**Kick-off: six-axis industrial robot arm**

Fabrication and machine shops that run their own cells want a floor-standing six-axis robot arm for welding, loading machines and light assembly. They do their own repairs and pay for every stop, so a fault must not become a large bill. We plan to build 400 a year.

What it must do:

- Carry 10 kg at 2100 mm from its vertical axis to the tool face. The load's centre may lie 100 mm in front of that face and 80 mm off its axis.
- Turn at least 140° each way about the vertical. The three main axes must reach 100°/s and the three wrist axes 240°/s.
- Return to a taught point within ±0.1 mm.
- Weigh no more than 270 kg, so that customers' hoists can set it down.
- Run from our separate control cabinet, which gives 220 V and at most 5.7 kW.
- Work indoors, protected to IP40.

What it must fit:

- Existing floor plates with four M16 anchors on a 350 mm square.
- Tools to ISO 9409-1-40-4-M6.
- A welding hose, held along the arm.

What the customer's fitter needs:

- If a drive runs away into the end of its travel, the repair should take small parts only.
- The main joints must take fresh lubricant without being dismantled.
- The arm must still know its position after six months without supply, and upkeep of whatever preserves it must not cost a new set-up.

The works cost should come to about 9,000 dollars for the arm without its cabinet. Processes and suppliers are open.

---

**What 10 kg at 2100 mm asks**

I start with the stretched arm, because it sizes everything behind it. I put the shoulder 170 mm ahead of the vertical axis, the elbow 730 mm further, and the wrist 1109.5 mm along a forearm that runs 100 mm above the elbow axis. The tool face is 117 mm past the wrist. Straight out, that gives 170 + 730 + √(1226.5² + 100²) = 2131 mm.

The load's centre is then 2.06 m from the shoulder and costs 202 N m. With estimated masses of 3 kg for the wrist, 12 for the forearm, 25 for the elbow and 47 for the upper arm, the shoulder holds about 760 N m. A 3 kW motor of 9.55 N m through a ratio of 111 gives 9.55 × 111 × 0.8 = 848 N m. So it holds the arm without help.

That settles two questions. A spring balancer would be one more thing to service, and I don't need it. A parallel link with the elbow's motor and reducer down at the shoulder would take about 10 kg off the elbow, or 72 N m, but it adds bearings and limits the swing. I choose a plain serial arm.

It also settles the material beyond the elbow. Ten kilograms more in the forearm, at about 1.45 m, would cost 142 N m, and I have less than 90 to spare. Elbow, forearm and wrist are therefore aluminium A356.

**Six drives**

| Axis | Standing load, N m | Rated / peak, N m | Speed |
|---|---|---|---|
| J1 | none | 980 / 2450 | 110°/s |
| J2 | 760 | 848 / 2544 | 146°/s |
| J3 | 267 | 321 / 962 | 134°/s |
| J4 | 24 | 58 / 174 | 273°/s |
| J5 | 24 | 28 / 57 | 300°/s |
| J6 | 8 | 13 / 34 | 336°/s |

Each rating is the lower of what the reducer allows and what the motor gives at 80% efficiency. J1 to J4 get cycloidal reducers, whose main bearings also carry the links. J5 and J6 get strain-wave units, which are light. J1 and J2 share one motor type, which saves the customer a spare.

The cables should run inside, where fixtures can't catch them, so J1 and J4 need hollow reducers with their motors aside. J1 has a 22-tooth pinion on an 88-tooth wheel. Their backlash of 0.09 mm at 88 mm radius, divided by 36.75, is 0.06 mm at full reach.

At J4 a coaxial motor would block the bore, and would give only 1.27 × 26 × 0.8 = 26 N m. A belt from 20 to 44 teeth brings 58. Its peak pull is 3.81 N m / 15.9 mm = 239 N, so I take a 5 mm pitch, 20 mm wide.

J5's motor lies across the forearm's head, 157.5 mm behind the axis, and drives by a 1:1 belt. Directly on the axis, its 102 mm would stick out of the wrist. J6's 100 W motor sits inside the wrist body. Bevel gears and another belt would make the wrist smaller, but they add play and seals.

**Links for 400 a year**

A solid block for the upper arm would be about 905 × 259 × 141 mm, or 235 kg of iron, to keep about 33 kg. The cost aim rules that out. A die for an aluminium link, at say 60,000 dollars, would put 150 dollars on each casting in the first year. Sand casting suits this volume, with cores for the hollows and milling mainly where parts meet. The shapes therefore carry draft, and the upper arm has one milled seat under each cluster of hub screws.

The base is grey iron, which is cheap and stiff. Turret and upper arm are ductile iron, because they take the shoulder's stop blows, the hardest of all. The upper arm is about 145 × 83 mm in the middle, and J2's whole peak torque there gives only about 20 MPa, so stiffness governs. It stands on one side of the shoulder. A fork would need a second leg and bearing, while the reducer's own bearing already carries the tilt. The elbow brings the forearm back into the plane of the vertical axis.

Brackets and plates are laser-cut, round parts turned. The J5 lead drum is sintered from PA12, which gives its cup, side window and tie slots in one step.

**When a drive runs away**

At J1 a polyurethane buffer under the turret meets a post on the base at 163°. The buffer's pin has a neck of 23 mm with a 13.5 mm hole. The drive's peak pushes with 2450 / 0.153 = 16 kN, 31.5 mm below the neck's root: 504 N m over 1053 mm³ is 479 MPa, under the steel's 650. The other 171 MPa over 272 mm² leave 46 kN for the screw's preload. A class 12.9 M12 at full torque pulls about 70, so its torque must be set lower. A full-speed blow, which I estimate at 48 kN, bends the neck for good. The fitter then changes pin, screw and buffer. The post sees about 200 MPa by my estimate. Grey iron bears 250 in a test bar, but only about 190 where it is 42 mm thick, so the post must be thicker or the base of ductile iron, and then this needs a test.

J2 has a bolted steel block with a pad at each end. It stops the arm at 115° forward, where the elbow's drum is still 80 mm above the floor. A shorter block that let the arm go to 142° would let the elbow land first. The turret is broader under that end, so that the block lies on iron over its whole length. I estimate 72 kN there, and two 12 mm dowels take it at 72,000 / 226 = 318 MPa of mean shear; one of them sees up to 45% more, as the blow passes beside them, against about 900 for a hardened pin. They stand 119 mm apart for that reason: only 43 mm apart and gathered toward the rear pad, one would see about 930 MPa. The arm's dogs are part of the casting, so I back them with a rib and a web. Their stress is still to be worked out, as a cracked dog costs the whole arm. J3 has a pin with a 16 mm neck that I expect to bend at about 30 kN.

Without a stop, a runaway at J4 could tear the harness. So a steel pin under the elbow's nose reaches over the reducer and meets a lug on the forearm at 167° each way. The drive's peak pushes with 174 / 0.093 = 1.9 kN, 60 mm from the pin's socket: 112 N m over 256 mm³ is 438 MPa, or about 580 with the screw's preload, under the steel's 650. I expect its 14 mm neck to bend at about 4 kN. The fitter then changes the pin and its screw, with the forearm in place.

**Getting the wires through**

The harness rises through J1 in a steel tube with an acetal liner of 42 mm bore. It hangs there in a loose braid about 300 mm long that twists with the axis. At shoulder and elbow it loops in conduit from a gland into the open hub of the hollow upper arm. It crosses J4 through a sleeve of 26 mm bore. At J5 the last motor's lead winds round a drum like a clock spring, so that it bends and hardly twists. Power and signals have separate plugs.

**Building and mending it**

The turret goes onto the base with its reducer, and nine M12 are driven from inside the bell. Motors, stop block and upper arm follow. Elbow and forearm are built on the bench. The wrist's leads part at plugs in the elbow, so the forearm comes off without rewiring. Both belts lie behind screwed covers. A 6 mm pin, bar or gauge finds zero at every axis after a motor change. Two lithium cells feed the encoders through separate fuses and diodes, so either can be changed while the other holds the counts.

**Check against the brief**

- Reach: met, 2131 mm for 2100.
- Payload: met for standing torque at every axis, on estimated masses, with 760 of 848 N m at the shoulder. The tilting loads on the reducers' bearings are still to be checked with their makers.
- Turning and speed: met, ±155° for 140°, 110°/s for 100 at the slowest main axis and 273°/s for 240 at the slowest wrist axis. J5's motor needs 5000 rpm for its 300°/s.
- Repeatability: to be tested. Encoders sit only on the motors, so reducer play counts in full. At full reach 0.1 mm is only 10 arc seconds at J1, so I must first add up the makers' figures for lost motion.
- Mass: not shown. I aim at 230 kg, but the links add up to an estimated 246, only 24 under the limit, so each part's mass has to be worked out from the model.
- Supply: met only because the controller limits all six together. The motors are rated at 7.7 kW in sum.
- IP40: to be tested. The battery hatch closes on a foam gasket, as its room would be the weak spot without one.
- Floor and tool faces: met, with four 18 mm holes on 350 mm and the ISO pattern.
- Welding hose: met on the upper arm, with two tapped pads, and on the elbow's top ribs. The forearm has no threads for it, so it needs two straps for the hose, which aren't in the model yet.
- Runaway: to be tested at J1 to J4, at J1 only with a stronger post, and the J2 dogs must be inspected after a blow. J2 meets its forward pad first only with J3 within about 7° of its upper end. With the forearm any lower, even straight in line with the upper arm, the wrist or the tool meets the floor before that, and no stop at J2 can prevent it in every pose. That stays open: it takes a monitor apart from the drives that cuts their supply in time, and none is designed. Missed at J5, where the wrist would strike the forearm's fork a few degrees past its range. J5 needs a changeable buffer that the wrist meets ahead of the fork. I still have to work out how thick it must be, whether the fork's 7 mm wall can back it, and how much of the ±115° it takes. The model that follows doesn't have this buffer yet, and I can't release it without one. J6 has no stop either, but only the tool's own lines cross it.
- Lubricant: met at J2 and J3, with a grease plug on each side of the reducer. J1 and J4 have their ports, but the passages in their reducers need the supplier's agreement.
- Six months without supply: to be tested. A cell of about 2.4 Ah at 0.2 mA lasts 12,000 h. The cells are changed one at a time, so their upkeep needs no new set-up.
- Cost: not costed. Sand castings, shared motors and single encoders serve it, but quotes must be summed against the 9,000 dollars before release.

Some trade-offs remain. J2 swings only 113° forward. At 140° the elbow axis would be 65 mm below the floor, so the longer swing would serve only an arm on a pedestal. Heavy places in the elbow casting need risers or chills, and the first base, forearm and wrist covers should be cut open to look for voids. The turret keeps long raw cast edges, which the foundry dresses. Belt and reducer ratings must be confirmed by their makers.

design.py (build123d, millimetres) builds the pieces and their assembly, and ends with product, the parts list, where each made piece names the folder of its shop programs. Its other words: bodies: what moves as one, the first standing still; joins: how the copies of a body hold; joints: a tree, each at 0 in the pose drawn; couples: gears, screws, belts and cables; order: each copy with the way it comes from, and how far; show: about six seconds of the product at work; stands: false if it is held, hung or bolted down; mounted: what a wall, door or bench holds; in_place: wound, tied or threaded where it sits; yearly: how many are made in a year; spec: the ratings, loads, sizes and flows of such a product; drives: what moves each axis; tools: tool points with their payload; unit: two parts of one bought reducer or screw; harnesses: wires and cables with their ends, holds and runs, cut to length. Part 1 of 4:

FILE: design.py
"""Six-axis industrial robot arm: 10 kg at 2100 mm, cycloidal reducers in J1 to J4, strain-wave reducers in the wrist."""
import functools
import math
from typing import NamedTuple

from build123d import *


PITCH = {3: 0.5, 4: 0.7, 5: 0.8, 6: 1, 8: 1.25, 10: 1.5, 12: 1.75, 14: 2}
CLEAR = {3: 3.4, 4: 4.5, 5: 5.5, 6: 6.6, 8: 9, 10: 11, 12: 13.5, 14: 15.5}
HEADS = {"ISO4762": {3: (5.5, 3, 2.5), 4: (7, 4, 3), 5: (8.5, 5, 4), 6: (10, 6, 5), 8: (13, 8, 6), 10: (16, 10, 8), 12: (18, 12, 10), 14: (21, 14, 12)},
         "ISO7380": {3: (5.7, 1.65, 2), 4: (7.6, 2.2, 2.5), 5: (9.5, 2.75, 3), 6: (10.5, 3.3, 4)},
         "DIN908": {10: (14, 3, 5)}}  # across, high, hexagon socket
WASHER = {4: (4.3, 9, 0.8), 5: (5.3, 10, 1), 6: (6.4, 12, 1.6)}  # ISO 7089
WAY = {"x": Vector(1, 0, 0), "y": Vector(0, 1, 0), "z": Vector(0, 0, 1)}
CUT = Mode.SUBTRACT


def plane(axis, at=0):
    """The plane across an axis. Its own coordinates are (y, z), (x, z) or (x, y)."""
    return {"x": Plane.YZ.offset(at), "y": Plane.XZ.offset(-at), "z": Plane.XY.offset(at)}[axis]


def polar(r, angle, about=(0, 0)):
    return about[0] + r * math.cos(math.radians(angle)), about[1] + r * math.sin(math.radians(angle))


def ring(d, count, first=0, about=(0, 0)):
    return [polar(d / 2, first + 360 * k / count, about) for k in range(count)]


def grid(us, vs):
    return [(u, v) for u in us for v in vs]


class Holes(NamedTuple):
    """Holes that start at one level of an axis and run its way (1 or -1). With a pitch they are tapped."""
    axis: str
    at: float
    way: int
    spots: list
    d: float
    depth: float
    pitch: float = 0
    through: bool = False

    def mouths(self):
        return [Plane(plane(self.axis, self.at).from_local_coords(spot), z_dir=WAY[self.axis] * -self.way) for spot in self.spots]

    def threads(self):
        return [{"male": False, "d": self.d, "pitch": self.pitch, "from": list(m.origin), "to": list(m.origin - m.z_dir * self.depth)} for m in self.mouths()]


class Bolts(NamedTuple):
    """A set of screws along an axis: their heads bear at one level, and the tapped part begins at another."""
    size: int
    length: int
    axis: str
    head: float
    joint: float
    spots: list
    kind: str = "ISO4762"

    @property
    def way(self):
        return 1 if self.joint > self.head else -1

    def clear(self, depth=None):
        return Holes(self.axis, self.head, self.way, self.spots, CLEAR[self.size], depth or abs(self.joint - self.head), through=True)

    def tapped(self, through=0):
        return Holes(self.axis, self.joint, self.way, self.spots, self.size, through or self.length - abs(self.joint - self.head) + max(2, 1.6 * PITCH[self.size]), PITCH[self.size], bool(through))

    def seats(self, d, depth):
        return Holes(self.axis, self.head - self.way * depth, self.way, self.spots, d, depth, through=True)

    def moved(self, about=(0, 0), along=0):
        return self._replace(head=self.head + along, joint=self.joint + along, spots=[(u + about[0], v + about[1]) for u, v in self.spots])


class Dowel(NamedTuple):
    """A hardened pin (ISO 8734) across a joint face: it is pressed into one part, which lies the given way from the face, and stands proud into the other."""
    d: int
    length: int
    axis: str
    face: float
    way: int
    proud: float
    spots: list

    def pressed(self):
        return Holes(self.axis, self.face, self.way, self.spots, self.d, self.length - self.proud)

    def entered(self, past=0):
        return Holes(self.axis, self.face - self.way * past, -self.way, self.spots, self.d, self.proud - past + 1)

    def moved(self, about=(0, 0), along=0):
        return self._replace(face=self.face + along, spots=[(u + about[0], v + about[1]) for u, v in self.spots])


class Notch(NamedTuple):
    """A zero slot in a rim round an axis, between two levels. A locating bar drops into the slots of both links when their joint stands at zero."""
    axis: str
    top: float
    bottom: float
    angle: float
    floor: float
    rim: float
    about: tuple = (0, 0)

    def ends(self):
        return [polar(r + ZERO_D / 2, self.angle, self.about) for r in (self.rim + 3, self.floor)]


class Servo(NamedTuple):
    """A bought servo motor with holding brake and multi-turn encoder; its flange face is at z = 0 and its shaft points up."""
    title: str
    frame: int
    ends: tuple  # how far flange, stator, brake and encoder housings and the round cap reach behind the face
    pilot: tuple
    circle: int
    screw: tuple
    shaft: tuple
    key: tuple  # wide, proud
    end_screw: int
    sockets: tuple  # power and encoder: across, behind the face, mouth from the axis, wide
    grams: tuple  # stator, rotor, brake, encoder

    def bolts(self, axis="z", face=0, way=1, about=(0, 0)):
        return Bolts(*self.screw, axis, face - way * self.ends[0], face, ring(self.circle, 4, 45, about))


class Cycloid(NamedTuple):
    """A bought cycloidal reducer about y: levels from the output face toward the motor, and diameters."""
    out: float
    front: float
    flange: float
    seat: float
    back: float
    carrier_d: float
    body_d: float
    flange_d: float
    pilot_d: float
    input_d: float


class Belt(NamedTuple):
    """The section of a bought toothed belt."""
    profile: str
    pitch: float
    wide: float
    back: float  # its thickness behind the teeth
    line: float  # how far its cords run over a pulley's tips
    groove: tuple  # of its pulleys: depth, radius of the floor, radius at the tips


# ---- Axes, and the pose
J2_AT = (170, 494.6)
ARM, J4_UP, FORE, HAND = 730, 100, 1109.5, 117
J2_POSE, J3_POSE, J5_POSE = 30, 0, 30
J3_AT, J4_AT = (0, ARM), (0, J4_UP)
PLAY, TIGHT, SLIP = 0.04, 0.01, 0.02  # off the diameter of each pilot and journal; on a shaft under a ball bearing (k5); in its housing (H7), where the outer ring floats
LEAD_IN, SEAL_LEAD = 0.5, (1.5, 30)  # the chamfer of every seat; length and angle where an O-ring goes in
ZERO_D = 6  # the pin or bar by which each axis is zeroed
DRAFT = 1.2
CORD, SQUEEZE, GROOVE_W, FACE_GROOVE = 2, 0.35, 2.7, (2.5, 1.6)  # O-rings, and their grooves round a pilot and in a face

# ---- Motors: square servo frames of 130, 80, 60 and 40 mm
LARGE = Servo("AC servo motor 130 frame 220 V 3 kW 9.55 Nm", 130, (12, 112, 152, 188, 230), (110, 6), 145, (8, 25), (22, 55), (6, 2.5), 6,
              ((0, 133, 84, 26), (0, 168, 74, 19)), (7300, 2900, 1500, 600))
MEDIUM = Servo("AC servo motor 80 frame 220 V 1 kW 3.18 Nm", 80, (8, 108, 146, 174, 178), (70, 3), 90, (6, 16), (19, 35), (6, 2.5), 6,
               ((0, 128, 51, 18), (0, 160, 51, 16)), (1900, 850, 650, 200))
ROLL = Servo("AC servo motor 60 frame 220 V 400 W 1.27 Nm", 60, (8, 80, 110, 132, 135), (50, 3), 70, (4, 12), (14, 30), (5, 2), 5,
             ((0, 95, 38, 16), (0, 121, 38, 16)), (880, 340, 360, 120))
BEND = Servo("AC servo motor 60 frame 220 V 200 W 0.64 Nm", 60, (8, 54, 80, 100, 102), (50, 3), 70, (4, 12), (14, 30), (5, 2), 5,
             ((0, 68, 38, 16), (0, 90, 38, 16)), (560, 220, 330, 110))
SMALL = Servo("AC servo motor 40 frame 220 V 100 W 0.32 Nm", 40, (5, 44, 70, 88, 90), (30, 2.5), 46, (3, 10), (8, 25), (3, 1.2), 3,
              (), (290, 90, 170, 60))
OUTLET, OUTLET_AT = (12, 14, 7), (23.5, 32)  # the smallest motor's lead leaves a cap rearward, along its side: wide, long, high; its mouth from the axis and behind the face
SHOULDER = 5  # where a pulley begins, from the flange face
ROUND_PLUGS = [(28, 23), (21, 17)]  # power and encoder: across, thread
PLUG_TURN, PLUG_TAILS = {1: 180, 2: -45}, (28, 16)  # how the angled plugs are set; how deep the power plug's adapter takes its conduit, and the encoder plug's gland its sleeve

# ---- Base
FOOT_IN, FOOT_OUT, FOOT_R, FOOT_H = 122, 205, 42, 32
ANCHOR_HOLES = Holes("z", 0, 1, grid((-175, 175), (-175, 175)), 18, FOOT_H, through=True)  # for M16
ANCHOR_SEATS = Holes("z", FOOT_H, -1, ANCHOR_HOLES.spots, 34, 2, through=True)
SOLE, SOLE_TOP, SOLE_WAIST = 8, 26, 188
BASE_TOP, DECK = 175, 146
BELL = [(183, SOLE_TOP), (161, 52), (144, 84), (134, 123), (131, 170)]
BELL_ROOM = [(158, 32), (146, 50), (130, 82), (120, 122), (118, DECK)]
BOX_BACK, BOX_HALF, BOX_TOP, BOX_WALL = -255, 100, 156, 14
BOX_ROOM = (20, 136)  # floor and ceiling; the thick roof carries the stop post
SOCKET_CUT, SOCKET_SPOTS, SOCKET_FOOT, SOCKET_DEPTH = (35, 82), grid((-16, 16), (-51.5, 51.5)), 6, 18  # size 16B heavy-duty housings, upright
SOCKET_AT = grid((-36, 36), (0,))  # their hoods are 58 wide over the levers
BACK_AT, BACK_PLATE, BACK_WINDOW = (0, 88), (172, 118, 5), (140, 90)
HATCH_AT, HATCH, HATCH_WINDOW = (-192, 91), (100, 100, 3), (74, 78)
HATCH_GASKET = 1  # as squeezed
FLOOR_PLATE = (354, 2)
RATING_AT, RATING = (-195, 85), (86, 72, 0.8)
BACK_BOLTS = Bolts(5, 12, "x", BOX_BACK - BACK_PLATE[2], BOX_BACK, grid((-78, 78), (40, 88, 136)))
SOCKET_BOLTS = Bolts(4, 10, "z", BACK_PLATE[2] + SOCKET_FOOT, BACK_PLATE[2], [(at + u, v) for at, _ in SOCKET_AT for u, v in SOCKET_SPOTS])
EARTH_BOLTS, PLATE_EARTH = Bolts(4, 6, "z", -WASHER[4][2], 0, [(0, 0)]), (0, 30)  # on masked faces
PE_TERMINAL, PE_TERMINAL_AT = (10, 8, 5), (0, 34)  # behind each socket's leading earth contact, which is bonded to its housing
EARTH_BAR, EARTH_BAR_AT, EARTH_WAYS = (74, 9, 7), (-192, 78), (10, 5.5, 4)  # on a masked face opposite the hatch; its ways: count, pitch, bore
EARTH_BAR_BOLTS = Bolts(4, 12, "z", EARTH_BAR[2], 0, grid((-32, 32), (0,)))
SITE_EARTH_BOLTS = Bolts(6, 10, "x", BOX_BACK - WASHER[6][2], BOX_BACK, [(0, 19)])  # outside, under the connector plate: takes a second earth lead of 10 mm2
HATCH_BOLTS = Bolts(4, 10, "y", BOX_HALF + HATCH_GASKET + HATCH[2], BOX_HALF, grid((-43, 43), (-43, 43))).moved(HATCH_AT)
FLOOR_BOLTS = Bolts(5, 10, "z", SOLE - FLOOR_PLATE[1], SOLE, ring(338, 6, 30), "ISO7380")
BOARD, BOARD_AT, BOARD_HOLE, SPACER_H = (64, 30, 1.6), (0, -21), 3.2, 8  # on the hatch
BOARD_SPOTS, SPACER_HOLE = grid((-28, 28), (-11, 11)), Holes("z", SPACER_H, -1, [(0, 0)], 3, 6, PITCH[3], True)
BOARD_BOLTS = Bolts(3, 6, "z", -SPACER_H - BOARD[2], -SPACER_H, BOARD_SPOTS).moved(BOARD_AT)
CELL, CELL_AT, CELL_STEP, CELL_NEST = (14.5, 50), (0, 18), 20, (54, 8.8)  # ER14505, each nested in a window of the strap
CELL_PAD, CELL_BED = (50, 36, 3), 2  # foam under the cells, and what the strap squeezes it to
STRAP, STRAP_SLEEVE = (62, 36, 2), (3.2, 5, 15)
STRAP_BOLTS = Bolts(3, 20, "z", -STRAP_SLEEVE[2] - STRAP[2], 0, grid((-18, 18), (0,))).moved(CELL_AT)

# ---- Cable brackets
BRACKET_T, BRACKET_LEG, BRACKET_W, BRACKET_NECK, BRACKET_HEEL = 3, 12, 28, 16, -7
SLEEVE_BRACKET, BASE_BRACKET, ELBOW_BRACKET, BRACKET_WAIST = (56, [43]), (104, [91]), (94, [34, 81]), 14  # each one's height and those of its ties; the length of the waist that keeps a tie
BRACKET_BOLTS = Bolts(4, 8, "z", BRACKET_T, 0, grid((0,), (-8, 8)))
BASE_BRACKET_AT, ELBOW_BRACKET_AT = (-58, 0), (84, 100)  # under the deck; on the ring round the J3 motor, by radius and angle
BAR, BAR_STEP, TONGUE_AT, TONGUE = (84, 12, 5), 72, (5, -11), (10, 14)
GLAND_THREAD, GLAND_BORE, GLAND_MOUTH = (32, 1.5), 26, 30
CONDUIT, MOTOR_CONDUIT, ENCODER_SLEEVE = (14, 19), (8, 11.4), 4.7  # corrugated polyamide: bore, outside; across an encoder's sleeved lead
CONDUIT_FITTING, SLEEVE_GLAND, FITTING_THREAD = (16, 20, 22, MOTOR_CONDUIT[1]), (12, 15, 18, ENCODER_SLEEVE), (1.5, 8)  # thread, across flats, high, what it grips; the thread's pitch and length
TURRET_GLAND, ELBOW_GLAND, INSERT = (54, 22), (72, 36), (CONDUIT[1], 12)  # collar and length; the insert's bore and length

# ---- J1: hollow cycloidal reducer, its carrier on the base and its case under the turret
J1_CASE_Z, TURRET_Z, J1_D, J1_PILOT, J1_FOOT_PILOT, J1_PILOT_H = 203, 258, 250, 199, 100, 8
J1_FOOT_BOLTS = Bolts(12, 45, "z", DECK + 2, BASE_TOP, ring(160, 9))
J1_CASE_BOLTS = Bolts(10, 70, "z", J1_CASE_Z, TURRET_Z, ring(233, 14, 6))
TUBE_D, TUBE_BORE, TUBE_FLANGE, TUBE_Z, TUBE_SEAL_Z, TUBE_TOP = 55, 48, (80, 4), BASE_TOP - 4, 181, 342  # the top is that of the liner's collar
TUBE_BOLTS = Bolts(4, 12, "z", TUBE_Z - TUBE_FLANGE[1], TUBE_Z, ring(68, 4, 45))
LINER_BORE, LINER_COLLAR, LINER_GRIP = 42, (53, 3), (0.1, 30)  # an acetal liner hangs by its collar on the tube and covers its bore and both its lips; it is tight by so much over so long
# Old grease leaves the bottom of the reducer through its carrier and the base's deck, by a plug on the far side
DRAIN_AT, DRAIN_Z, DRAIN_FACE, DRAIN_RING = (-12, 62), 160, 129, 14
J1_DRAIN, DRAIN_HOLE = (Holes("y", DRAIN_FACE, -1, [(DRAIN_AT[0], DRAIN_Z)], 10, 10, 1), DRAIN_FACE - DRAIN_AT[1]), Holes("z", BASE_TOP, -1, [DRAIN_AT], 6, BASE_TOP - DRAIN_Z + 3)
MODULE, WHEEL_TEETH, PINION_TEETH, BACKLASH = 2, 88, 22, 0.045  # the backlash comes off each wheel
J1_MOTOR_AT, J1_MOTOR_Z = (0, MODULE * (WHEEL_TEETH + PINION_TEETH) / 2), 350
WHEEL_Z, PINION_FACE, PINION_HUB, PINION_WASHER, PINION_ROOM = (296, 316), 24, 36, (32, 4), (76, 56)
PINION_FLOOR = TURRET_Z + 27  # of its cored room: over the holes of the case's screws, and under the pinion's own screw
PINION_H = LARGE.shaft[1] - LARGE.pilot[1] - 1.5
J1_BEARING, J1_BEARING_Z, J1_SEAL = (70, 90, 10), 319, (55, 72, 8)

# ---- Turret
BRIM_R, BRIM_TOP, DRUM_R, DRUM_TOP = 144, 274, 127, 340
UPRIGHT, UPRIGHT_R, J2_ROOM, J2_FLOOR = (-45, 20), 130, 172, -4
BLOCK_END, BLOCK_FLOOR = 180, 154  # under the J1 motor
HORN_X, HORN_END, HORN = 67, -168, (24, 26)  # take the transport frame
LUG_AT, LUG_Y = (170, 640), (-41, -29)  # takes a shackle of 0.75 or 1 t
WINDOW_AT, WINDOW = (2, 375), (96, 42)
DUCT_Y, DUCT_END = (-12, 9), 126  # a wall shuts the window's far side, and a cored duct takes the J1 and J2 leads past the J1 motor
POWER_OUTLETS, SIGNAL_OUTLETS = (Holes("y", UPRIGHT[1], -1, spots, fitting[0], UPRIGHT[1] - DUCT_Y[1], FITTING_THREAD[0], True)
                                 for fitting, spots in ((CONDUIT_FITTING, [(87, 364), (113, 385)]), (SLEEVE_GLAND, [(87, 387), (114, 362)])))  # for J1 and J2
TIE_PLATE, TIE_PLATE_AT, TIE_DROP = (38, 12, 3), (0, 387), 39  # on that wall: its tongue holds the harness on the J1 axis
TIE_PLATE_BOLTS = Bolts(4, 12, "z", TIE_PLATE[2], 0, grid((-13, 13), (0,)))
TIE_PLATE_HOLES = TIE_PLATE_BOLTS.tapped(UPRIGHT[1] - DUCT_Y[1])
GLAND_PLATE = (126, 59, 4)
GLAND_PLATE_BOLTS = Bolts(5, 12, "y", UPRIGHT[0] - GLAND_PLATE[2], UPRIGHT[0], grid((-56, 56), (-23, 23)), "ISO7380").moved(WINDOW_AT)
PLUG = (10, 1, 8)  # DIN 908 M10x1
TURRET_PORTS = [(Holes("y", -122, 1, [(25, 298)], 10, 10, 1), 36), (Holes("y", BLOCK_FLOOR - 2, -1, [(0, 305)], 10, 10, 1), 18), (Holes("y", UPRIGHT[1], -1, [(J2_AT[0], J2_AT[1] + 76)], 10, 10, 1), 28)]
HORN_HOLES = Holes("y", HORN_END, 1, grid((-HORN_X, HORN_X), (TURRET_Z + HORN[1] / 2,)), 10, 18, PITCH[10])
LUG_HOLE = Holes("y", LUG_Y[0], 1, [LUG_AT], 12, LUG_Y[1] - LUG_Y[0], through=True)
BUFFER_AT, BUFFER, BUFFER_WASHER = (153, 0), (48, 44), (33, 3)
STOP_PIN, PIN_SOCKET, PIN_BOSS = (30, 40, 6), 36, (50, 54, 36)  # shank, collar and collar height; the shank goes on into a socket in a boss of the turret
STOP_PIN_NECK = 23  # inside the buffer: it bends in a runaway before the base's post can crack, and the pin is then changed
BUFFER_BOLTS = Bolts(12, 110, "z", TURRET_Z - STOP_PIN[2] - BUFFER[1] - BUFFER_WASHER[1], TURRET_Z + PIN_SOCKET, [BUFFER_AT])
POST, POST_TOP, MARK_TOP, BASE_BLEND = (114, 42), 233, 247, 7
J1_ZERO = Holes("z", TURRET_Z, 1, [(-203, 0)], ZERO_D, 10, through=True), Holes("z", MARK_TOP, -1, [(-203, 0)], ZERO_D, 12)  # in turret and base
STOP_R, STOP_ARC, STOP_H, PAD = (126, 156), (249, 319), 42, (38, 28, 15)  # a pad at each end
STOP_SHELF = [(215, 318), (298, 386, 8), (288, 470), (230, 420)]  # broadens the turret under the block's forward end
STOP_BOLTS = Bolts(10, 50, "y", UPRIGHT[0] - STOP_H + 10, UPRIGHT[0], [polar(sum(STOP_R) / 2, a) for a in (267, 284, 301)])
STOP_DOWELS = Dowel(12, 40, "y", UPRIGHT[0], 1, 20, [polar(sum(STOP_R) / 2, a) for a in (259, 309)])  # take the blow
PAD_BOLTS = Bolts(5, 10, "z", 3.5, 0, grid((-9, 9), (0,)), "ISO7380")
STOP_SEATS, PAD_SEATS = STOP_BOLTS.seats(18, 10), PAD_BOLTS.seats(11, PAD[2] - PAD_BOLTS.head)

# ---- J2 and J3: cycloidal reducers, their carriers on the upper arm
J2 = Cycloid(-98, -86, -70, UPRIGHT[0], -27, 164, 198, 244, 182, 40)
J3 = Cycloid(-120, -112, -98, -74, -55, 126, 134, 159, 134, 32)  # 65 long
J2_CASE_BOLTS = Bolts(10, 45, "y", J2.flange, J2.seat, ring(222, 12))
J2_HUB_BOLTS = Bolts(12, 45, "y", -123, J2.out, [polar(r, a + off) for a in (90, 210, 330) for r, off in ((50, 0), (70, -17), (70, 0), (70, 17))])
J2_INPUT_BOLTS = Bolts(6, 55, "y", -78, UPRIGHT[1] - LARGE.shaft[1], [(0, 0)])
J3_FLOOR, J3_SEAT, J3_MOTOR_Y, J3_SPIGOT = -49, -41, -32, 125  # of the motor flange
J3_MOTOR_RING = 77
# Grease goes in behind the J3 reducer, by a plug in the flange's rim under a hole in the elbow's drum, and out in front of it, by one in the rim of the arm's hub
J3_INLET, INLET_ACCESS = (Holes("x", -78.5, 1, [(J3.back + 3, 0)], 10, 10, 1), 18), Holes("x", -104, 1, [(J3.back + 3, 0)], 18, 24, through=True)
J3_OUTLET, OUTLET_HOLE = (Holes("z", ARM + 72, -1, [(0, -129.5)], 10, 10, 1), 60), Holes("y", J3.out, -1, [(0, ARM + 12)], 8, 12)
J3_CASE_BOLTS = Bolts(6, 70, "y", J3.flange, J3_SEAT, ring(146, 16, 11.25))
J3_HUB_BOLTS = Bolts(14, 35, "y", -137, J3.out, grid((-42, 42), (-28, 0, 28)))
J3_INPUT_BOLTS = Bolts(6, 55, "y", -110, J3_MOTOR_Y - MEDIUM.shaft[1], [(0, 0)])

# ---- Upper arm. Rows: along it, rear and front edge, outer and inner side, fullness, flute depth
ARM_ROWS = [(0, -97, 97, -182, -92, 5, 0), (60, -104, 86, -189, -92, 5, 0), (130, -110, 66, -192, -94, 5, 0), (230, -116, 43, -192, -98, 5, 0), (333, -118, 29, -191, -103, 5, 0),
            (437, -114, 24, -189, -108, 5, 0), (540, -103, 29, -186, -113, 5, 0), (645, -85, 45, -181, -118, 5, 0), (730, -68, 64, -172, -119, 5, 0)]
ARM_CROWN = [(-152, -110), (-178, 0), (-188, 100), (-189, 180), (-187, 380), (-182, 580), (-177, 660), (-168, 730), (-152, 815)]
ARM_SCOOP = Pos(-48, -187, 380) * Rot(-1, 0, 0)  # the middle of the long hollow in the outer face, and of its bead
ARM_PARTING, ARM_WALL = -140, 9
ARM_GATE = -100  # the flat under the lower hub, where the gate is milled off
HUBS = [((0, 0), 101, -88, 94, -125), (J3_AT, 74, -116, 67, -139)]  # centre, radius, inner face, radius and floor of the recess
ARM_PADS = [((-45, 149), -195), ((-38, 614), -186)]  # for a welding hose's holders
PAD_HOLES = [Holes("y", y, 1, grid((x - 26, x + 26), (z,)), 6, 9, 1) for (x, z), y in ARM_PADS]
BAR_PLACES = [((-37, 117), -185), ((-24, 652), -174)]
BAR_BOLTS = [Bolts(5, 16, "y", y, y + 9, grid((x - BAR_STEP / 2, x + BAR_STEP / 2), (z,))) for (x, z), y in BAR_PLACES]
ARM_PORT, HUB_SEAT = (Holes("y", J2_HUB_BOLTS.head, 1, [(0, 0)], 10, 10, 1), 28), 25
HUB_RING = 58  # keeps each reducer's grease from the hub's screws
ARM_EARTH = polar(76, 40)  # on the lower hub's floor
J2_STOPS, DOG, DOG_END = (-115, 67), (26, 42), -54  # the angles from upright at which the two dogs lie flat on their pads
DOG_WEB, DOG_WEB_Y = [(85, -3), (156, -13), (156, -59), (95, -135), (55, -88)], (-116, -90)  # carries the rear dog
DOG_HEEL = [(128, -45), (153, -45), (153, -57), (109, -110), (89, -94)]  # backs the rear dog along its web as far as the arm's flank, so that a blow does not twist the web
DOG_AT = [Rot(0, 0, STOP_ARC[side > 0] - stop) * Pos(sum(STOP_R) / 2, side * (PAD[2] + DOG[1] / 2)) for stop, side in zip(J2_STOPS, (1, -1))]
# The forward dog takes up to 72 kN in a runaway, through a flared foot and a rib inside the arm that runs from flank to flank
DOG_FOOT, DOG_RIB = (58, 74, 19), (64, -122)  # the rib's width, and the level of its back
J2_ZERO_AT = tuple(DOG_AT[1].position)[:2]  # a pin passes the rear dog into the turret when the arm is upright
J2_ZERO = Holes("y", DOG_END, -1, [J2_ZERO_AT], ZERO_D, DOG_END - DOG_WEB_Y[0], through=True), Holes("y", UPRIGHT[0], 1, [J2_ZERO_AT], ZERO_D, 12)
# The J3 stop pin stands in a post that joins both sides of the arm. Its neck bends at about 30 kN, before its socket gives, and it is then changed
J3_PIN_AT, J3_PIN_FACE, J3_PIN, J3_PIN_NECK, J3_PIN_POST = polar(120.5, 268.5, J3_AT), -118, (25, 36), 16, 38
J3_BUFFER, J3_WASHER = (36, 28), (6.6, 22, 2)  # the washer: ISO 7094
J3_PIN_BOLTS = Bolts(6, 80, "y", J3_PIN_FACE + J3_BUFFER[1] + J3_WASHER[2], J3_PIN_FACE - J3_PIN[1], [J3_PIN_AT])
J3_PIN_SEAT = Holes("y", J3_PIN_FACE + 4, -1, [J3_PIN_AT], J3_BUFFER[0] + 2, 4, through=True)
HUB_BEAD = (10, 342)  # on the front of the upper hub's rim: across, angle

# ---- Elbow. Rows: along the forearm, bottom and top, near and far side, fullness, flute depth
ELBOW_ROWS = [(-88, -30, 246, -92, 92, 3.4, 0), (40, -40, 246, -92, 92, 3.4, 0), (90, -44, 239, -92, 90, 3.2, 0), (125, -8, 231, -91, 85, 2.9, 0), (160, 16, 220, -88, 80, 2.5, 0),
              (185, 21, 207, -85, 78, 2.3, 0), (205, 23, 192, -81, 77, 2.1, 0), (221, 24, 176, -76, 76, 2, 0)]
ELBOW_R, ELBOW_WALL, ELBOW_NEAR, ELBOW_FAR, LIP_Y, LIP_D, RING_END = 106, 7, -84, 140, -114, 164, -26
J3_CASE_HOLES = J3_CASE_BOLTS.tapped(RING_END - J3_SEAT)
COLLAR = (95, -105)  # the drum steps down to its lip: radius, and the level of the shoulder
REAR_TILT, REAR_SEAT, RIM, RIM_DEPTH, RIM_BOSS = 30, 107, 15, 8, (22, 18)
REAR_H, SIDE_H, COVER_WALL, SIDE_LOBE = 18, 36, 4, (-45, 140)
REAR_BOLTS = Bolts(5, 16, "z", 6, 0, [(72, 55), (72, 135), (47, 198), (-47, 198), (-72, 135), (-72, 55)])
SIDE_BOLTS = Bolts(5, 16, "z", 6, 0, [polar(93, 208), (-93, 62), polar(48, 100, SIDE_LOBE), (50, 90), polar(93, 345), polar(93, 278)])
ELBOW_GLAND_AT, ELBOW_PAD_Y, GLAND_RING = (55, 162), -86, (96, 4)
GLAND_RING_BOLTS = Bolts(4, 12, "y", ELBOW_PAD_Y - GLAND_RING[1], ELBOW_PAD_Y, ring(83, 4), "ISO7380").moved(ELBOW_GLAND_AT)
TOP_RIBS = [(84, 246, 38), (166, 221, 28)]  # take a wire feeder: place, top, holes to each side
TOP_HOLES = [Holes("z", top, -1, grid((x,), (-y, y)), 6, 9, 1) for x, top, y in TOP_RIBS]
STOP_LUGS, LUG_ROOT = [(0, 26, 128, -70), (143, 22, 124, 0)], 86  # the J3 buffer meets them: angle, width
LUG_RIB = (8, 122, -40)  # runs from the front lug into the housing: width, reach and far end
STOP_LUG_HOLE = Holes("y", LIP_Y, 1, [(108, 0)], 6, 12)
J3_MARK = 133
J3_ZERO = Notch("y", HUBS[1][2], HUBS[1][2] - 10, J3_MARK, 75, 82, J3_AT), Notch("y", LIP_Y, LIP_Y + 3, J3_MARK, LIP_D / 2 - 4, ELBOW_R - 7)  # in arm and elbow

# ---- J4: hollow cycloidal reducer, its carrier on the elbow and its black case on the forearm
NOSE, NOSE_IN, ROOT, J4_D, J4_CARRIER, J4_BOSS, J4_PILOT = 221, 190, 272, 147, 110, 74, 116
J4_END, J4_REGISTER, J4_NECK, J4_FACE_RING = ROOT - 8, 3, (70, 198), 120  # the case's front face; the output plate's register; the boss's thinner end
J4_SHAFT, J4_PULLEY_X, J4_KEY, J4_SEAL = (40, 31), 188, (6, 2.5), (45, 60, 7)
J4_DOWEL = Dowel(6, 24, "x", J4_END, -1, 16, [(-66, 0)])  # passes clear through the output plate and clocks the forearm
J4_LUG = (74.5, 82, 16)  # a lug on elbow and forearm lifts each zero slot over the reducer's case: radius of its floor and of the lug's top, wide
J4_ZERO = Notch("x", NOSE, NOSE - 10, 0, *J4_LUG[:2], J4_AT), Notch("x", ROOT - FORE, ROOT - FORE + 10, 0, *J4_LUG[:2])
J4_NOSE_BOLTS = Bolts(8, 45, "x", J4_END - 14, NOSE, ring(90, 6, 15))
# The J4 stop pin stands in a boss under the elbow's nose and reaches over the reducer's case. A lug on the forearm, on top at zero, meets its neck, which bends at about 4 kN
J4_PIN_AT, J4_PIN_FACE, J4_PIN, J4_PIN_NECK = (0, -93), NOSE - 0.5, (16, 32), (14, 68)  # shank and neck: across, long
J4_PIN_BOSS, J4_STOP_LUG = 16, (24, 28, 103)  # the boss's half width; the lug: long, wide, its top from the axis
J4_PIN_BOLTS = Bolts(6, 110, "x", J4_PIN_FACE + J4_PIN_NECK[1], J4_PIN_FACE - J4_PIN[1], [J4_PIN_AT])
ELBOW_PORTS = [(Holes("y", -82, 1, [(202, J4_UP)], 10, 10, 1), 48), (Holes("z", 199, -1, [(206, 0)], 10, 10, 1), 65)]
J4_PASSAGES = Holes("x", NOSE_IN, 1, [polar(J4_SEAL[0] / 2, a) for a in (180, 90)], 8, J4_END - NOSE_IN, through=True)  # the grease's way from each port to the reducer's cranks and discs
J4_RINGS = [(J4_NECK[0], 193.5), (J4_BOSS, 214)]  # on the carrier's boss, each side of the grease ports; the smaller passes them untouched
SLEEVE, SLEEVE_FLANGE, SLEEVE_END = (30, 26), (47, 3), 150  # its bore passes the wrist's plugs
SLEEVE_BOLTS = Bolts(3, 8, "x", ROOT + 5 + SLEEVE_FLANGE[1], ROOT + 5, ring(39, 3))

# ---- Belts and stock pulleys
J4_BELT = Belt("5GT", 5, 20, 1.9, 0.57, (2, 1.44, 0.5))  # high-torque profile, 63 teeth: it carries the motor's peak torque
J5_BELT = Belt("HTD 3M", 3, 9, 1.3, 0.38, (1.28, 0.91, 0.3))  # ISO 13050 H3M, 145 teeth
J4_TEETH, J4_CENTRES, J5_TEETH, J5_CENTRES = (20, 44), 75, 40, 157.5
PULLEY_H, BELT_PLAY, PULLEY_HUB, PULLEY_RIM, END_WASHER = 26, 1.5, 22, (2.2, 0.75), (22, 1.5)  # the rims: over the tips, thick
WHEEL_PULLEY = (25, 36, 54)  # face, length, hub
MOTOR_PLATE_T, SLOT_TRAVEL = 4, 4
J4_MOTOR_X, EAR_END, EAR_PAD = 144, 160, (33, 3, 48, 2)  # the ears' milled pads: aside from and above the motor, wide, high
EARS = [(-1, -35, 17), (1, -61, 17)]  # side, bottom and top, from the motor
CAM_D, CAM_THROW, CAM_AT = 24, 3, (44, -47)  # an eccentric under the plate's edge tensions the J4 belt, to 120 N a span
J4_PLATE_BOLTS = Bolts(5, 16, "z", -WASHER[5][2], MOTOR_PLATE_T, [*grid((-44, 44), (-25, 7)), (CAM_AT[0] + CAM_THROW, CAM_AT[1])])
J4_PLATE_HOLES, J4_BRACKET = J4_PLATE_BOLTS.tapped(EAR_END - J4_MOTOR_X - MOTOR_PLATE_T), (0, -44)

# ---- Forearm, measured from J5. Rows: along it, near and far side, bottom and top, fullness, flute depth
FORE_ROWS = [(x, -w, w, -h, h, n, flute) for x, w, h, n, flute in [
    (-816, 73, 73, 2, 14), (-760, 63, 63, 2, 11), (-700, 56, 56, 2, 10), (-620, 51, 51, 2, 9), (-500, 49, 49, 2, 9), (-400, 50, 50, 2, 9), (-310, 52, 52, 2, 9),
    (-272, 55, 52, 2.2, 4), (-245, 62, 52, 2.6, 1), (-215, 65, 52, 3.2, 0), (-170, 66, 54, 5, 0), (-110, 66, 54, 7, 0)]]
FORE_ROOM = [(x, -w, w, -h, h, n, 0) for x, w, h, n in [
    (-844, 52, 52, 2), (-810, 52, 52, 2), (-760, 47, 47, 2), (-700, 41, 41, 2), (-620, 37, 37, 2), (-500, 34, 34, 2), (-400, 35, 35, 2), (-310, 37, 37, 2), (-255, 41, 42, 2.4), (-200, 41, 45, 3), (-150, 41, 45, 3)]]
FLUTES, ROOT_T, ROOT_PILOT = 6, 26, 6
ROOT_BOLTS = Bolts(6, 50, "x", ROOT + ROOT_T - 1, ROOT, ring(132, FLUTES, 30))
ROOT_THREADS = ROOT_BOLTS._replace(joint=J4_END).tapped()
BACK_FACE = (36, 8, 157)  # the seats under these screws: cutter, width, circle of its centres
HEAD_R, CHEEK_IN, CHEEK_OUT, HEAD_RIM, HEAD_WALL = 55, 42, 68, 9, 6
HEAD_OVAL, FACE_OVAL = (HEAD_R, -110, 45, -235), (44, -60, 25, -206)  # nose radius, end of the straight, tail radius, tail
THROAT = [(-83, -58), (-55, -20), (-55, 20), (-83, 58)]
NEAR_FLOOR, FAR_FLOOR, RAIL_X, RAIL, BRIDGE_AT = -50, 54, -207, 8, (-144, 60)  # the harness is tied to the rail, and to the spur of a bridge behind the J5 motor
SPUR_AT, SPUR = (BRIDGE_AT[0] - 9, 10), 18
FLOOR_T = -NEAR_FLOOR - CHEEK_IN
WRIST_COVER_H, BADGE_T = 23, 0.5
WRIST_COVER_BOLTS = Bolts(4, 16, "z", 7, 0, [(49.5, 0), *grid((-26,), (-49.5, 49.5)), *grid((-123,), (-49.2, 49.2)), *grid((-200,), (-38.2, 38.2))])
J5_PLATE_BOLTS = Bolts(4, 12, "z", MOTOR_PLATE_T + WASHER[4][2], 0, grid((-42,), (-20, 20)) + grid((42,), (-30, 30)))  # the front pair stands outside the belt

# ---- J5 and J6: strain-wave units
J5_OUT, J5_OUT_D, J5_PILOT, J5_D, J5_FLANGE = -37, 56, 72, 90, -58
J5_CASE_BOLTS = Bolts(4, 20, "y", J5_FLANGE - 4, NEAR_FLOOR, ring(81, 8, 22.5))
J5_OUT_BOLTS = Bolts(5, 16, "y", -29, J5_OUT, ring(24, 6))
J5_DOWEL = Dowel(5, 10, "y", J5_OUT, -1, 5, [(0, 21)])
WRIST_DATUM = Holes("y", J5_OUT_BOLTS.head, -1, [(0, 0)], 10, J5_OUT_BOLTS.head - J5_OUT, through=True)  # both of the wrist's pilots are cut true to it
# The J5 input shaft, its levels counted outward from the belt pocket's floor: a bearing in the output, the wave generator, a bearing and a seal in the cover, the pulley
STUB_BEARING, STUB_Z, INPUT_BEARING, INPUT_Z, INPUT_SEAL = (8, 16, 5), -10, (17, 26, 5), 8.5, (17, 25, 4)
GENERATOR_BORE, GENERATOR_Z, GENERATOR_KEY = 12, (-0.5, INPUT_Z - 1), (4, 1.5)
GENERATOR_GRIP = 0.035  # a press fit in its H7 bore holds the wave generator on the shaft's shoulder against its own thrust
INPUT_SHOULDER = SHOULDER + PULLEY_H - J5_BELT.wide - BELT_PLAY - 2 * PULLEY_RIM[1]
SEAL_CONE = (15.8, 1.7)  # leads the seal's lip onto its track at 20 degrees: small end, long
INPUT_KEYS = [(GENERATOR_BORE, GENERATOR_KEY, 8, 3.2), (BEND.shaft[0], BEND.key, 10, 24.2)]  # DIN 6885 A: shaft, key, length, middle
COVER_SPIGOT, COVER_BOSS, UNIT_RING = 50, 36, 61
J5_BEARING, TRUNNION_PILOT, TRUNNION_BORE, TRUNNION_END = (50, 65, 7), 34, 26, FAR_FLOOR + 3
WRIST_R, WRIST_HALF, WRIST_END, J6_D = 49, 40, 57, 78
POCKET, POCKET_END, LEAD_CHANNEL = 48, -38, (18, 30)  # the J6 motor's outlet and lead pass along a cored channel: wide, its floor from the axis
# The J6 lead leaves the trunnion and winds round a drum like a clock spring, so that J5 bends it and doesn't twist it
DRUM, DRUM_WALL, DRUM_LEVELS, LEAD_D = (54, 74), 3, (63, 83, 85), 5.5  # core and flange; the tops of foot, core and flange
DRUM_TIE, DRUM_GAP = (-30, 79), (205, 312)  # angle and level at which the lead is tied; the angles between which it comes out of the core
DRUM_BOLTS = Bolts(3, 10, "y", TRUNNION_END + 3, TRUNNION_END, ring(44, 2))
CLIP_AT, CLIP, CLIP_BOLTS = (-52, 22), (10, 10, 1), Bolts(4, 10, "z", 2, 0, [(0, 0)])  # the clip at its outer end: from screw to eye, wide, thick
CLIP_HOLE = CLIP_BOLTS.tapped(FAR_FLOOR - CHEEK_IN)
J5_MARK, J5_LUG = 42, (14, 12)  # a lug on the wrist comes up level with the far cheek's rim: its angle; wide, long
J5_ZERO = Notch("y", CHEEK_OUT, CHEEK_IN - 0.5, J5_MARK, HEAD_R - 4, HEAD_R), Notch("y", WRIST_HALF, WRIST_HALF - J5_LUG[1] + 2, J5_MARK, HEAD_R - 4, HEAD_R)
TRUNNION_BOLTS = Bolts(4, 25, "y", TRUNNION_END, WRIST_HALF, ring(42, 4, 45))
J6_MOTOR_X, J6_SPIGOT, J6_SEAT, J6_PILOT, J6_BODY, J6_FRONT, J6_OUT, J6_OUT_D = 55, 60, 65, 54, 62, 97, 103, 44
J6_SEAL, J6_ACCESS = (18, 32, 7), 7  # on the wave generator's hub; the hole to its screw, which an O-ring shuts
J6_RING_BOLTS = Bolts(3, 16, "x", J6_FRONT, J6_FRONT - 11, ring(55, 8))
J6_CASE_BOLTS = Bolts(4, 25, "x", J6_SEAT + 8, WRIST_END, ring(70, 8, 22.5))
J6_INPUT_BOLTS = Bolts(3, 8, "x", J6_MOTOR_X + SMALL.shaft[1] + 2, J6_MOTOR_X + SMALL.shaft[1], [(0, 0)])
FLANGE_D, FLANGE_PILOT, FLANGE_RECESS = 56, (50, 7), 25  # pilot, screw circle, recess and dowel of ISO 9409-1-40-4-M6
FLANGE_BOLTS = Bolts(4, 12, "x", J6_OUT + 3.5, J6_OUT, ring(17, 6))
J6_DOWEL = Dowel(4, 10, "x", J6_OUT, -1, 4, [(0, -17)])
# J6 is zeroed by a stepped gauge that bridges the reducer and stands in a flat-floored slot on top of the wrist and one in the flange. It is kept behind the battery hatch
J6_ZERO = (J6_D / 2 - 3, WRIST_END - 10, WRIST_END), (FLANGE_PILOT[0] / 2 + 0.5, J6_OUT - 2, HAND - FLANGE_PILOT[1])  # each slot's floor, start and end
GAUGE_ARCH, GAUGE_TOP, GAUGE_AT = J6_D / 2 + 2, J6_D / 2 + 16, (-192, 118)
GAUGE_BOLTS = Bolts(4, 10, "z", ZERO_D - PLAY, 0, grid((-18, 18), (0,)))
TOOL_HOLES, TOOL_DOWEL = Holes("x", HAND, -1, ring(40, 4, 45), 6, 8, 1), Holes("x", HAND, -1, [(0, 20)], 6, 8)

# ---- Where the links and their seats stand
AT_J2 = Pos(J2_AT[0], 0, J2_AT[1])
AT_ARM = AT_J2 * Rot(0, -J2_POSE, 0)
AT_ARM_TOP = AT_ARM * Pos(0, 0, ARM)
AT_ELBOW = AT_ARM_TOP * Rot(0, -J3_POSE, 0)
AT_J4 = AT_ELBOW * Pos(0, 0, J4_UP)
AT_J5 = AT_J4 * Pos(FORE, 0, 0)
AT_WRIST = AT_J5 * Rot(0, -J5_POSE, 0)


def seat(axis, at, way, spot=(0, 0), turn=0):
    """The place of a piece that stands on a face across an axis, its own z pointing the given way."""
    face = plane(axis, at)
    return Plane(face.from_local_coords(spot), face.x_dir, WAY[axis] * way).location * Rot(0, 0, turn)


REAR = Rot(0, REAR_TILT, 0) * seat("x", -REAR_SEAT, -1, turn=180)  # in the elbow
SIDE = seat("y", ELBOW_FAR, 1, turn=180)
J4_MOTOR = seat("x", J4_MOTOR_X, 1, (0, J4_UP + J4_CENTRES))
J5_MOTOR = seat("y", NEAR_FLOOR, -1, (-J5_CENTRES, 0))  # in the forearm
CHEEKS = [seat("y", way * CHEEK_OUT, way) for way in (-1, 1)]
AT_BACK = seat("x", BOX_BACK, -1, BACK_AT)
AT_HATCH = seat("y", BOX_HALF + HATCH_GASKET, 1, HATCH_AT)

AT_PAD = [Rot(0, -STOP_ARC[side > 0], 0) * seat("z", 0, side, (sum(STOP_R) / 2, UPRIGHT[0] - STOP_H / 2), 90) for side in (1, -1)]  # on the stop block
CLIP_SEAT = seat("y", FAR_FLOOR, 1, CLIP_AT, 180)  # in the forearm
AT_SOCKET = [AT_BACK * Pos(*spot, BACK_PLATE[2]) for spot in SOCKET_AT]
EARTH_SEAT = seat("y", HUBS[0][4], 1, ARM_EARTH)  # in the upper arm
AT_EARTH = [AT_BACK * Pos(*PLATE_EARTH), AT_ARM * EARTH_SEAT]
AT_EARTH_BAR, AT_GAUGE = (seat("y", BOX_WALL - BOX_HALF, 1, spot, 180) for spot in (EARTH_BAR_AT, GAUGE_AT))
AT_TIE_PLATE = seat("y", DUCT_Y[1], -1, TIE_PLATE_AT)
BRACKET_SEAT = seat("y", RING_END, 1, polar(*ELBOW_BRACKET_AT), -ELBOW_BRACKET_AT[1])  # in the elbow
AT_BOARD = AT_HATCH * seat("z", -SPACER_H, -1, BOARD_AT)
AT_CELL = [AT_HATCH * Pos(CELL_AT[0], CELL_AT[1] + side * CELL_STEP / 2, -CELL_BED - CELL[0] / 2) for side in (-1, 1)]
AT_RATING = Pos(RATING_AT[0], -BOX_HALF, SOLE) * Rot(89, 0, 0) * Pos(0, RATING_AT[1] - SOLE, 0)
AT_MOTOR = {1: seat("z", J1_MOTOR_Z, -1, J1_MOTOR_AT, 180), 2: seat("y", UPRIGHT[1], -1, J2_AT, 180), 3: AT_ELBOW * seat("y", J3_MOTOR_Y, -1),
            4: AT_ELBOW * J4_MOTOR * Rot(0, 0, -90), 5: AT_J5 * J5_MOTOR * Rot(0, 0, -90), 6: AT_WRIST * seat("x", J6_MOTOR_X, 1, turn=-90)}
MOTORS = {1: LARGE, 2: LARGE, 3: MEDIUM, 4: ROLL, 5: BEND, 6: SMALL}
AT_BRACKET = [seat("z", DECK, -1, BASE_BRACKET_AT), AT_ELBOW * BRACKET_SEAT, AT_ELBOW * J4_MOTOR * seat("z", 0, -1, J4_BRACKET, 90)]
AT_INPUT = AT_J5 * seat("y", NEAR_FLOOR, -1)
AT_PULLEY = [place * Pos(0, 0, SHOULDER) for place in (AT_MOTOR[4], AT_MOTOR[5], AT_INPUT)]
AT_GLAND = [seat("y", GLAND_PLATE_BOLTS.head, -1, WINDOW_AT), AT_ELBOW * seat("y", GLAND_RING_BOLTS.head, -1, ELBOW_GLAND_AT)]
AT_J3_PIN = AT_ARM * seat("y", J3_PIN_FACE, 1, J3_PIN_AT)
AT_J4_PIN = AT_J4 * seat("x", J4_PIN_FACE, 1, J4_PIN_AT)
AT_BAR = [AT_ARM * seat("y", bolts.joint, 1, spot) for bolts, (spot, _) in zip(BAR_BOLTS, BAR_PLACES)]


# ---- Features that the pieces share
def oblong(wide, high, radius=0, at=(0, 0)):
    with BuildSketch() as outline, Locations(at):
        RectangleRounded(wide, high, radius) if radius else Rectangle(wide, high)
    return outline.sketch


def disc(d, at=(0, 0)):
    with BuildSketch() as outline, Locations(at):
        Circle(d / 2)
    return outline.sketch


def figure(corners, radius=0):
    """A closed outline through corners; a corner's third number is a radius of its own."""
    with BuildSketch() as outline:
        with BuildLine():
            Polyline(*[c[:2] for c in corners], close=True)
        make_face()
        for corner in corners:
            if r := corner[2] if len(corner) > 2 else radius:
                fillet(outline.vertices().sort_by_distance((*corner[:2], 0))[0], r)
    return outline.sketch


def wrap(r1, centre, r2):
    """The outline round two circles, the first at the origin."""
    span, heading = math.hypot(*centre), math.degrees(math.atan2(centre[1], centre[0]))
    side = math.degrees(math.acos((r1 - r2) / span))
    with BuildSketch() as outline:
        with BuildLine():
            a = CenterArc((0, 0), r1, heading + side, 360 - 2 * side)
            b = CenterArc(centre, r2, heading - side, 2 * side)
            Line(a @ 1, b @ 0)
            Line(b @ 1, a @ 0)
        make_face()
    return outline.sketch


def oval(sizes, inset=0):
    """The outline of the wrist covers: a round nose, straight flanks, and a tail of three arcs."""
    h, straight, r, tail = sizes[0] - inset, sizes[1], sizes[2] - inset, sizes[3] + inset
    gap = straight - tail - r
    flank = (gap**2 + h**2 - r**2) / (2 * (h - r))
    x, y = polar(r, math.degrees(math.atan2(flank - h, -gap)), (tail + r, 0))
    with BuildSketch() as outline:
        with BuildLine():
            ThreePointArc((0, -h), (h, 0), (0, h))
            ThreePointArc((x, y), (tail, 0), (x, -y))
            for side in (1, -1):
                Line((0, side * h), (straight, side * h))
                TangentArc((straight, side * h), (x, side * y), tangent=(-1, 0))
        make_face()
    return outline.sketch


def toothed(module, teeth, backlash):
    """A wheel with involute teeth of 20 degrees."""
    pitch = module * teeth / 2
    base, tip, root = pitch * math.cos(math.radians(20)), pitch + module, pitch - 1.25 * module

    def half(r):
        roll = [math.tan(a) - a for a in (math.radians(20), math.acos(min(base / r, 1)))]
        return math.degrees((module * math.pi / 2 - backlash) / (2 * pitch) + roll[0] - roll[1])

    low, step = max(base, root), 360 / teeth
    with BuildLine() as tooth:
        for side in (-1, 1):
            ThreePointArc(*[polar(r, side * half(r)) for r in (low, (low + tip) / 2, tip)])
            if root < base:
                Line(polar(root, side * half(low)), polar(low, side * half(low)))
        ThreePointArc(polar(tip, -half(tip)), (tip, 0), polar(tip, half(tip)))
        Line(polar(root, half(low)), polar(root, step - half(low)))
    return Face(Wire([Rot(0, 0, step * k) * edge for k in range(teeth) for edge in tooth.edges()]))


def prism(axis, outline, a, b, draft=0, mode=Mode.ADD, place=Pos()):
    """Extrudes an outline along an axis from level a to level b."""
    extrude(place * plane(axis, a).location * outline, abs(b - a), dir=(place * Pos(WAY[axis] * (b - a))).position - place.position, taper=draft, mode=mode)


def drafted(axis, outline, a, parting, b):
    """An outline at the mould's parting, drawn in toward both ends."""
    for end in (a, b):
        prism(axis, outline, parting, end, DRAFT)


def pocket(axis, outline, a, b, radius=3):
    """A cast pocket from its mouth at a, with draft and a rounded floor."""
    with BuildPart(mode=Mode.PRIVATE) as sand:
        prism(axis, outline, a, b, 3)
        fillet(sand.edges().group_by(Axis((0, 0, 0), WAY[axis] * (b - a)))[-1], radius)
    add(sand.part, mode=CUT)


def turned(axis, profile, about=(0, 0), mode=Mode.ADD):
    """Revolves a profile of (radius, level) about an axis."""
    face = plane(axis)
    origin = face.from_local_coords(about)
    section = Plane(origin, face.x_dir, face.x_dir.cross(WAY[axis])).location * (figure(profile) if isinstance(profile, list) else profile)
    revolve(section, Axis(origin, WAY[axis]), mode=mode)


def lead_in(d, level, way, seal=False):
    """The lead-in of a bore that runs the given way from a level."""
    long, angle = SEAL_LEAD if seal else (LEAD_IN, 45)
    return [(d / 2 + long * math.tan(math.radians(angle)), level), (d / 2, level + math.copysign(long, way))]


def bore(axis, d, a, b, about=(0, 0), seal=False):
    """A seat from its mouth at a to b, with a lead-in."""
    turned(axis, [(0, a), *lead_in(d, a, b - a, seal), (d / 2, b), (0, b)], about, CUT)


def zero_slot(notch):
    out, end = map(Vector, notch.ends())
    with BuildSketch() as outline:
        SlotCenterPoint((out + end) / 2, out, ZERO_D)
    prism(notch.axis, outline.sketch, notch.top, notch.bottom, mode=CUT)


def gauge_slot(floor, start, end):
    with BuildSketch() as outline:
        SlotCenterPoint(((start + end) / 2, 0), (end, 0), ZERO_D)
    prism("z", outline.sketch, floor, floor + ZERO_D, mode=CUT)


def groove_d(seat_d):
    return seat_d + 2 * (SQUEEZE - CORD)


def groove(axis, seat_d, level):
    """An O-ring's groove round a pilot."""
    floor, a, b = groove_d(seat_d) / 2, level - GROOVE_W / 2, level + GROOVE_W / 2
    turned(axis, [(floor, a), (seat_d / 2 + 1, a), (seat_d / 2 + 1, b), (floor, b)], mode=CUT)


def face_groove(d, face, about=(0, 0), axis="y", way=1):
    """The groove of an O-ring that is d across, in a face that looks the given way along an axis."""
    inner, outer, floor = (d - CORD - FACE_GROOVE[0]) / 2, (d - CORD + FACE_GROOVE[0]) / 2, face - way * FACE_GROOVE[1]
    turned(axis, [(inner, face), (outer, face), (outer, floor), (inner, floor)], about, CUT)


def drill(*sets, place=Pos()):
    """Sinks sets of holes. A blind thread is drilled three pitches deeper, and ends in the drill's point."""
    for holes in sets:
        r, core, end = holes.d / 2, (holes.d - holes.pitch) / 2, holes.depth + 3 * holes.pitch
        floor = [(0, -holes.depth)] if holes.through else [(core, -holes.depth), (core, -end)] * bool(holes.pitch) + [(0, -end - core * math.tan(math.radians(20)))]
        with BuildPart(mode=Mode.PRIVATE) as tool:
            turned("z", [(0, 0), (r, 0), (r, -holes.depth), *floor])
        add([place * mouth.location * tool.part for mouth in holes.mouths()], mode=CUT)


def keyed(d, key, play=0):
    """The section of a shaft with its parallel key (DIN 6885) or, with play, of the hub's bore. The key comes with the bought shaft and is one solid with it"""
    with BuildSketch() as outline:
        Circle(d / 2)
        Rectangle(d / 2 + key[1] + play, key[0], align=(Align.MIN, Align.CENTER))
    return outline.sketch


def section(x, y0, y1, z0, z1, n, flute, mid, count):
    """The outline across X at x, widest at the parting mid. n: 2 an ellipse, 6 nearly square. Flutes lie between six ribs."""
    y, half, edges = (y0 + y1) / 2, (y1 - y0) / 2, []
    for high in (z1 - mid, z0 - mid):
        lean, points = math.tan(math.radians(DRAFT)) * abs(high) * min(n - 2, 1), []
        for t in (k * math.pi / count for k in range(count + 1)):
            r = (abs(math.cos(t)) ** n + abs(math.sin(t)) ** n) ** (-1 / n) * (1 - flute / half * (1 - math.cos(FLUTES * t / 2) ** 8))
            points.append(Vector(x, y + (half - lean * r * math.sin(t)) * r * math.cos(t), mid + high * r * math.sin(t)))
        ways = [Vector(0, -lean, way * high).normalized() * (points[1] - points[0]).length for way in (1, -1)]
        edges.append(Edge.make_spline(points, ways, parameters=list(range(count + 1)), scale=False))
    return Wire(edges)


def even(rows, count=24):
    """Rows at even steps, on curves that pass through the given ones and never overshoot them."""
    steps = [b[0] - a[0] for a, b in zip(rows, rows[1:])]
    rates = [[(v - u) / h for u, v in zip(a, b)] for a, b, h in zip(rows, rows[1:], steps)]
    slopes = [rates[0], *([2 * p * q / (p + q) if p * q > 0 else 0 for p, q in zip(a, b)] for a, b in zip(rates, rates[1:])), rates[-1]]
    for i in range(count):
        s, k = i * sum(steps) / (count - 1), 0
        while k < len(steps) - 1 and s > steps[k]:
            s, k = s - steps[k], k + 1
        t, h = s / steps[k], steps[k]
        yield [(1 + 2 * t) * (1 - t) ** 2 * a + t * (1 - t) ** 2 * h * p + t * t * (3 - 2 * t) * b + t * t * (t - 1) * h * q for a, b, p, q in zip(rows[k], rows[k + 1], slopes[k], slopes[k + 1])]


def flowing(rows, at=Plane.XY, mid=0, points=16, sections=24):
    """A smooth solid lofted through rows."""
    return Solid.make_loft([at * section(*row, mid, points) for row in even(rows, sections)])


def inside(rows, wall):
    return [(x, y0 + wall, y1 - wall, z0 + wall, z1 - wall, n, 0) for x, y0, y1, z0, z1, n, _ in rows]


# ---- Castings: each is its outer body, less the room that the core leaves, less what is machined
def foot_outline():
    return figure([(FOOT_IN, FOOT_IN), (FOOT_OUT, FOOT_IN), (FOOT_OUT, FOOT_OUT, FOOT_R), (FOOT_IN, FOOT_OUT)], 16)


def bell_profile(curve, low, high):
    with BuildSketch() as profile:
        with BuildLine():
            Spline(*curve)
            Polyline(curve[-1], *high, *low, curve[0])
        make_face()
    return profile.sketch


def blended(wide, level):
    """The section of a wall's foot, which runs out in a radius on both sides."""
    half = [(wide / 2, level + BASE_BLEND + 1, 0), (wide / 2, level - 0.05), (wide / 2 + BASE_BLEND + 1, level - 0.05, 0), (wide / 2, level - 2, 0)]
    return figure(half + [(-u, *rest) for u, *rest in half[::-1]], BASE_BLEND)


def base_body():
    with BuildPart() as body:
        with BuildSketch(Plane.XY.offset(SOLE)):
            with BuildLine():
                for turn in (Rot(0, 0, a) for a in (0, 90, 180, 270)):
                    a, b, c, d = [(turn * Pos(*p)).position for p in ((200, -150), (SOLE_WAIST, 0), (200, 150), (150, 200))]
                    ThreePointArc(a, b, c)
                    Line(c, d)
            make_face()
        extrude(amount=SOLE_TOP - SOLE, taper=DRAFT)
        for turn in (0, 90, 180, 270):
            drafted("z", Rot(0, 0, turn) * foot_outline(), 0, SOLE, FOOT_H)
        turned("z", bell_profile(BELL, [(0, SOLE_TOP)], [(127, BASE_TOP), (0, BASE_TOP)]))
        with BuildPart() as box:
            prism("z", figure([(BOX_BACK, -BOX_HALF), (-40, -BOX_HALF), (-40, BOX_HALF), (BOX_BACK, BOX_HALF)], 12), SOLE, BOX_TOP, 1)
            fillet(box.edges().group_by(Axis.Z)[-1], 8)
        prism("z", oblong(*POST, 5, (-190, 0)), BOX_TOP - 2, POST_TOP, DRAFT)  # the post that stops J1
        prism("x", blended(POST[1] - 0.5, BOX_TOP), -243, -122)  # blends at the post's foot and the box's
        prism("x", blended(2 * BOX_HALF - 1, SOLE_TOP), -SOLE_WAIST - 3, -115)
        prism("x", oblong(BACK_PLATE[0] + 4, BOX_TOP - 8 - SOLE, at=(0, BOX_TOP / 2)), BOX_BACK, BOX_BACK + 10)  # seats of the connector plate and the hatch
        prism("y", oblong(HATCH[0] + 2, BOX_TOP - 8 - SOLE, at=(HATCH_AT[0], BOX_TOP / 2)), BOX_HALF, BOX_HALF - 10)
        prism("z", oblong(30, 40, at=(-130, 0)), BOX_TOP - 2, BELL[-1][1], DRAFT)
        prism("z", oblong(50, 20, 3, (-211, 0)), POST_TOP - 1, MARK_TOP, DRAFT)  # zero mark
    return body.part


def base_room():
    with BuildPart() as room:
        turned("z", bell_profile(BELL_ROOM, [(0, 0), (BELL_ROOM[0][0], 0)], [(0, DECK)]))
        fillet(room.edges().group_by(Axis.Z)[-1], 8)
        prism("x", oblong(2 * (BOX_HALF - BOX_WALL), BOX_ROOM[1] - BOX_ROOM[0], 8, (0, sum(BOX_ROOM) / 2)), BOX_BACK + BOX_WALL + 4, -60)
        fillet(room.edges().group_by(Axis.X)[0], 4)
        prism("x", oblong(*BACK_WINDOW, 8, BACK_AT), BOX_BACK - 10, BOX_BACK + 30)
        prism("y", oblong(*HATCH_WINDOW, 6, HATCH_AT), BOX_HALF + 10, BOX_HALF - 30)
    return room.part


def make_base():
    with BuildPart() as base:
        add(base_body())
        add(base_room(), mode=CUT)
        bore("z", J1_FOOT_PILOT, BASE_TOP, DECK)
        drill(ANCHOR_HOLES, ANCHOR_SEATS, J1_ZERO[1])
        drill(J1_FOOT_BOLTS.clear(), J1_FOOT_BOLTS.seats(20, 3), FLOOR_BOLTS.tapped(), BACK_BOLTS.tapped(), HATCH_BOLTS.tapped())
        drill(BRACKET_BOLTS.tapped(), place=AT_BRACKET[0])
        drill(EARTH_BAR_BOLTS.tapped(), place=AT_EARTH_BAR)
        drill(GAUGE_BOLTS.tapped(), place=AT_GAUGE)
        drill(SITE_EARTH_BOLTS.tapped(), DRAIN_HOLE, *grease_port(*J1_DRAIN))
        face_groove(DRAIN_RING, BASE_TOP, DRAIN_AT, "z")
    return base.part
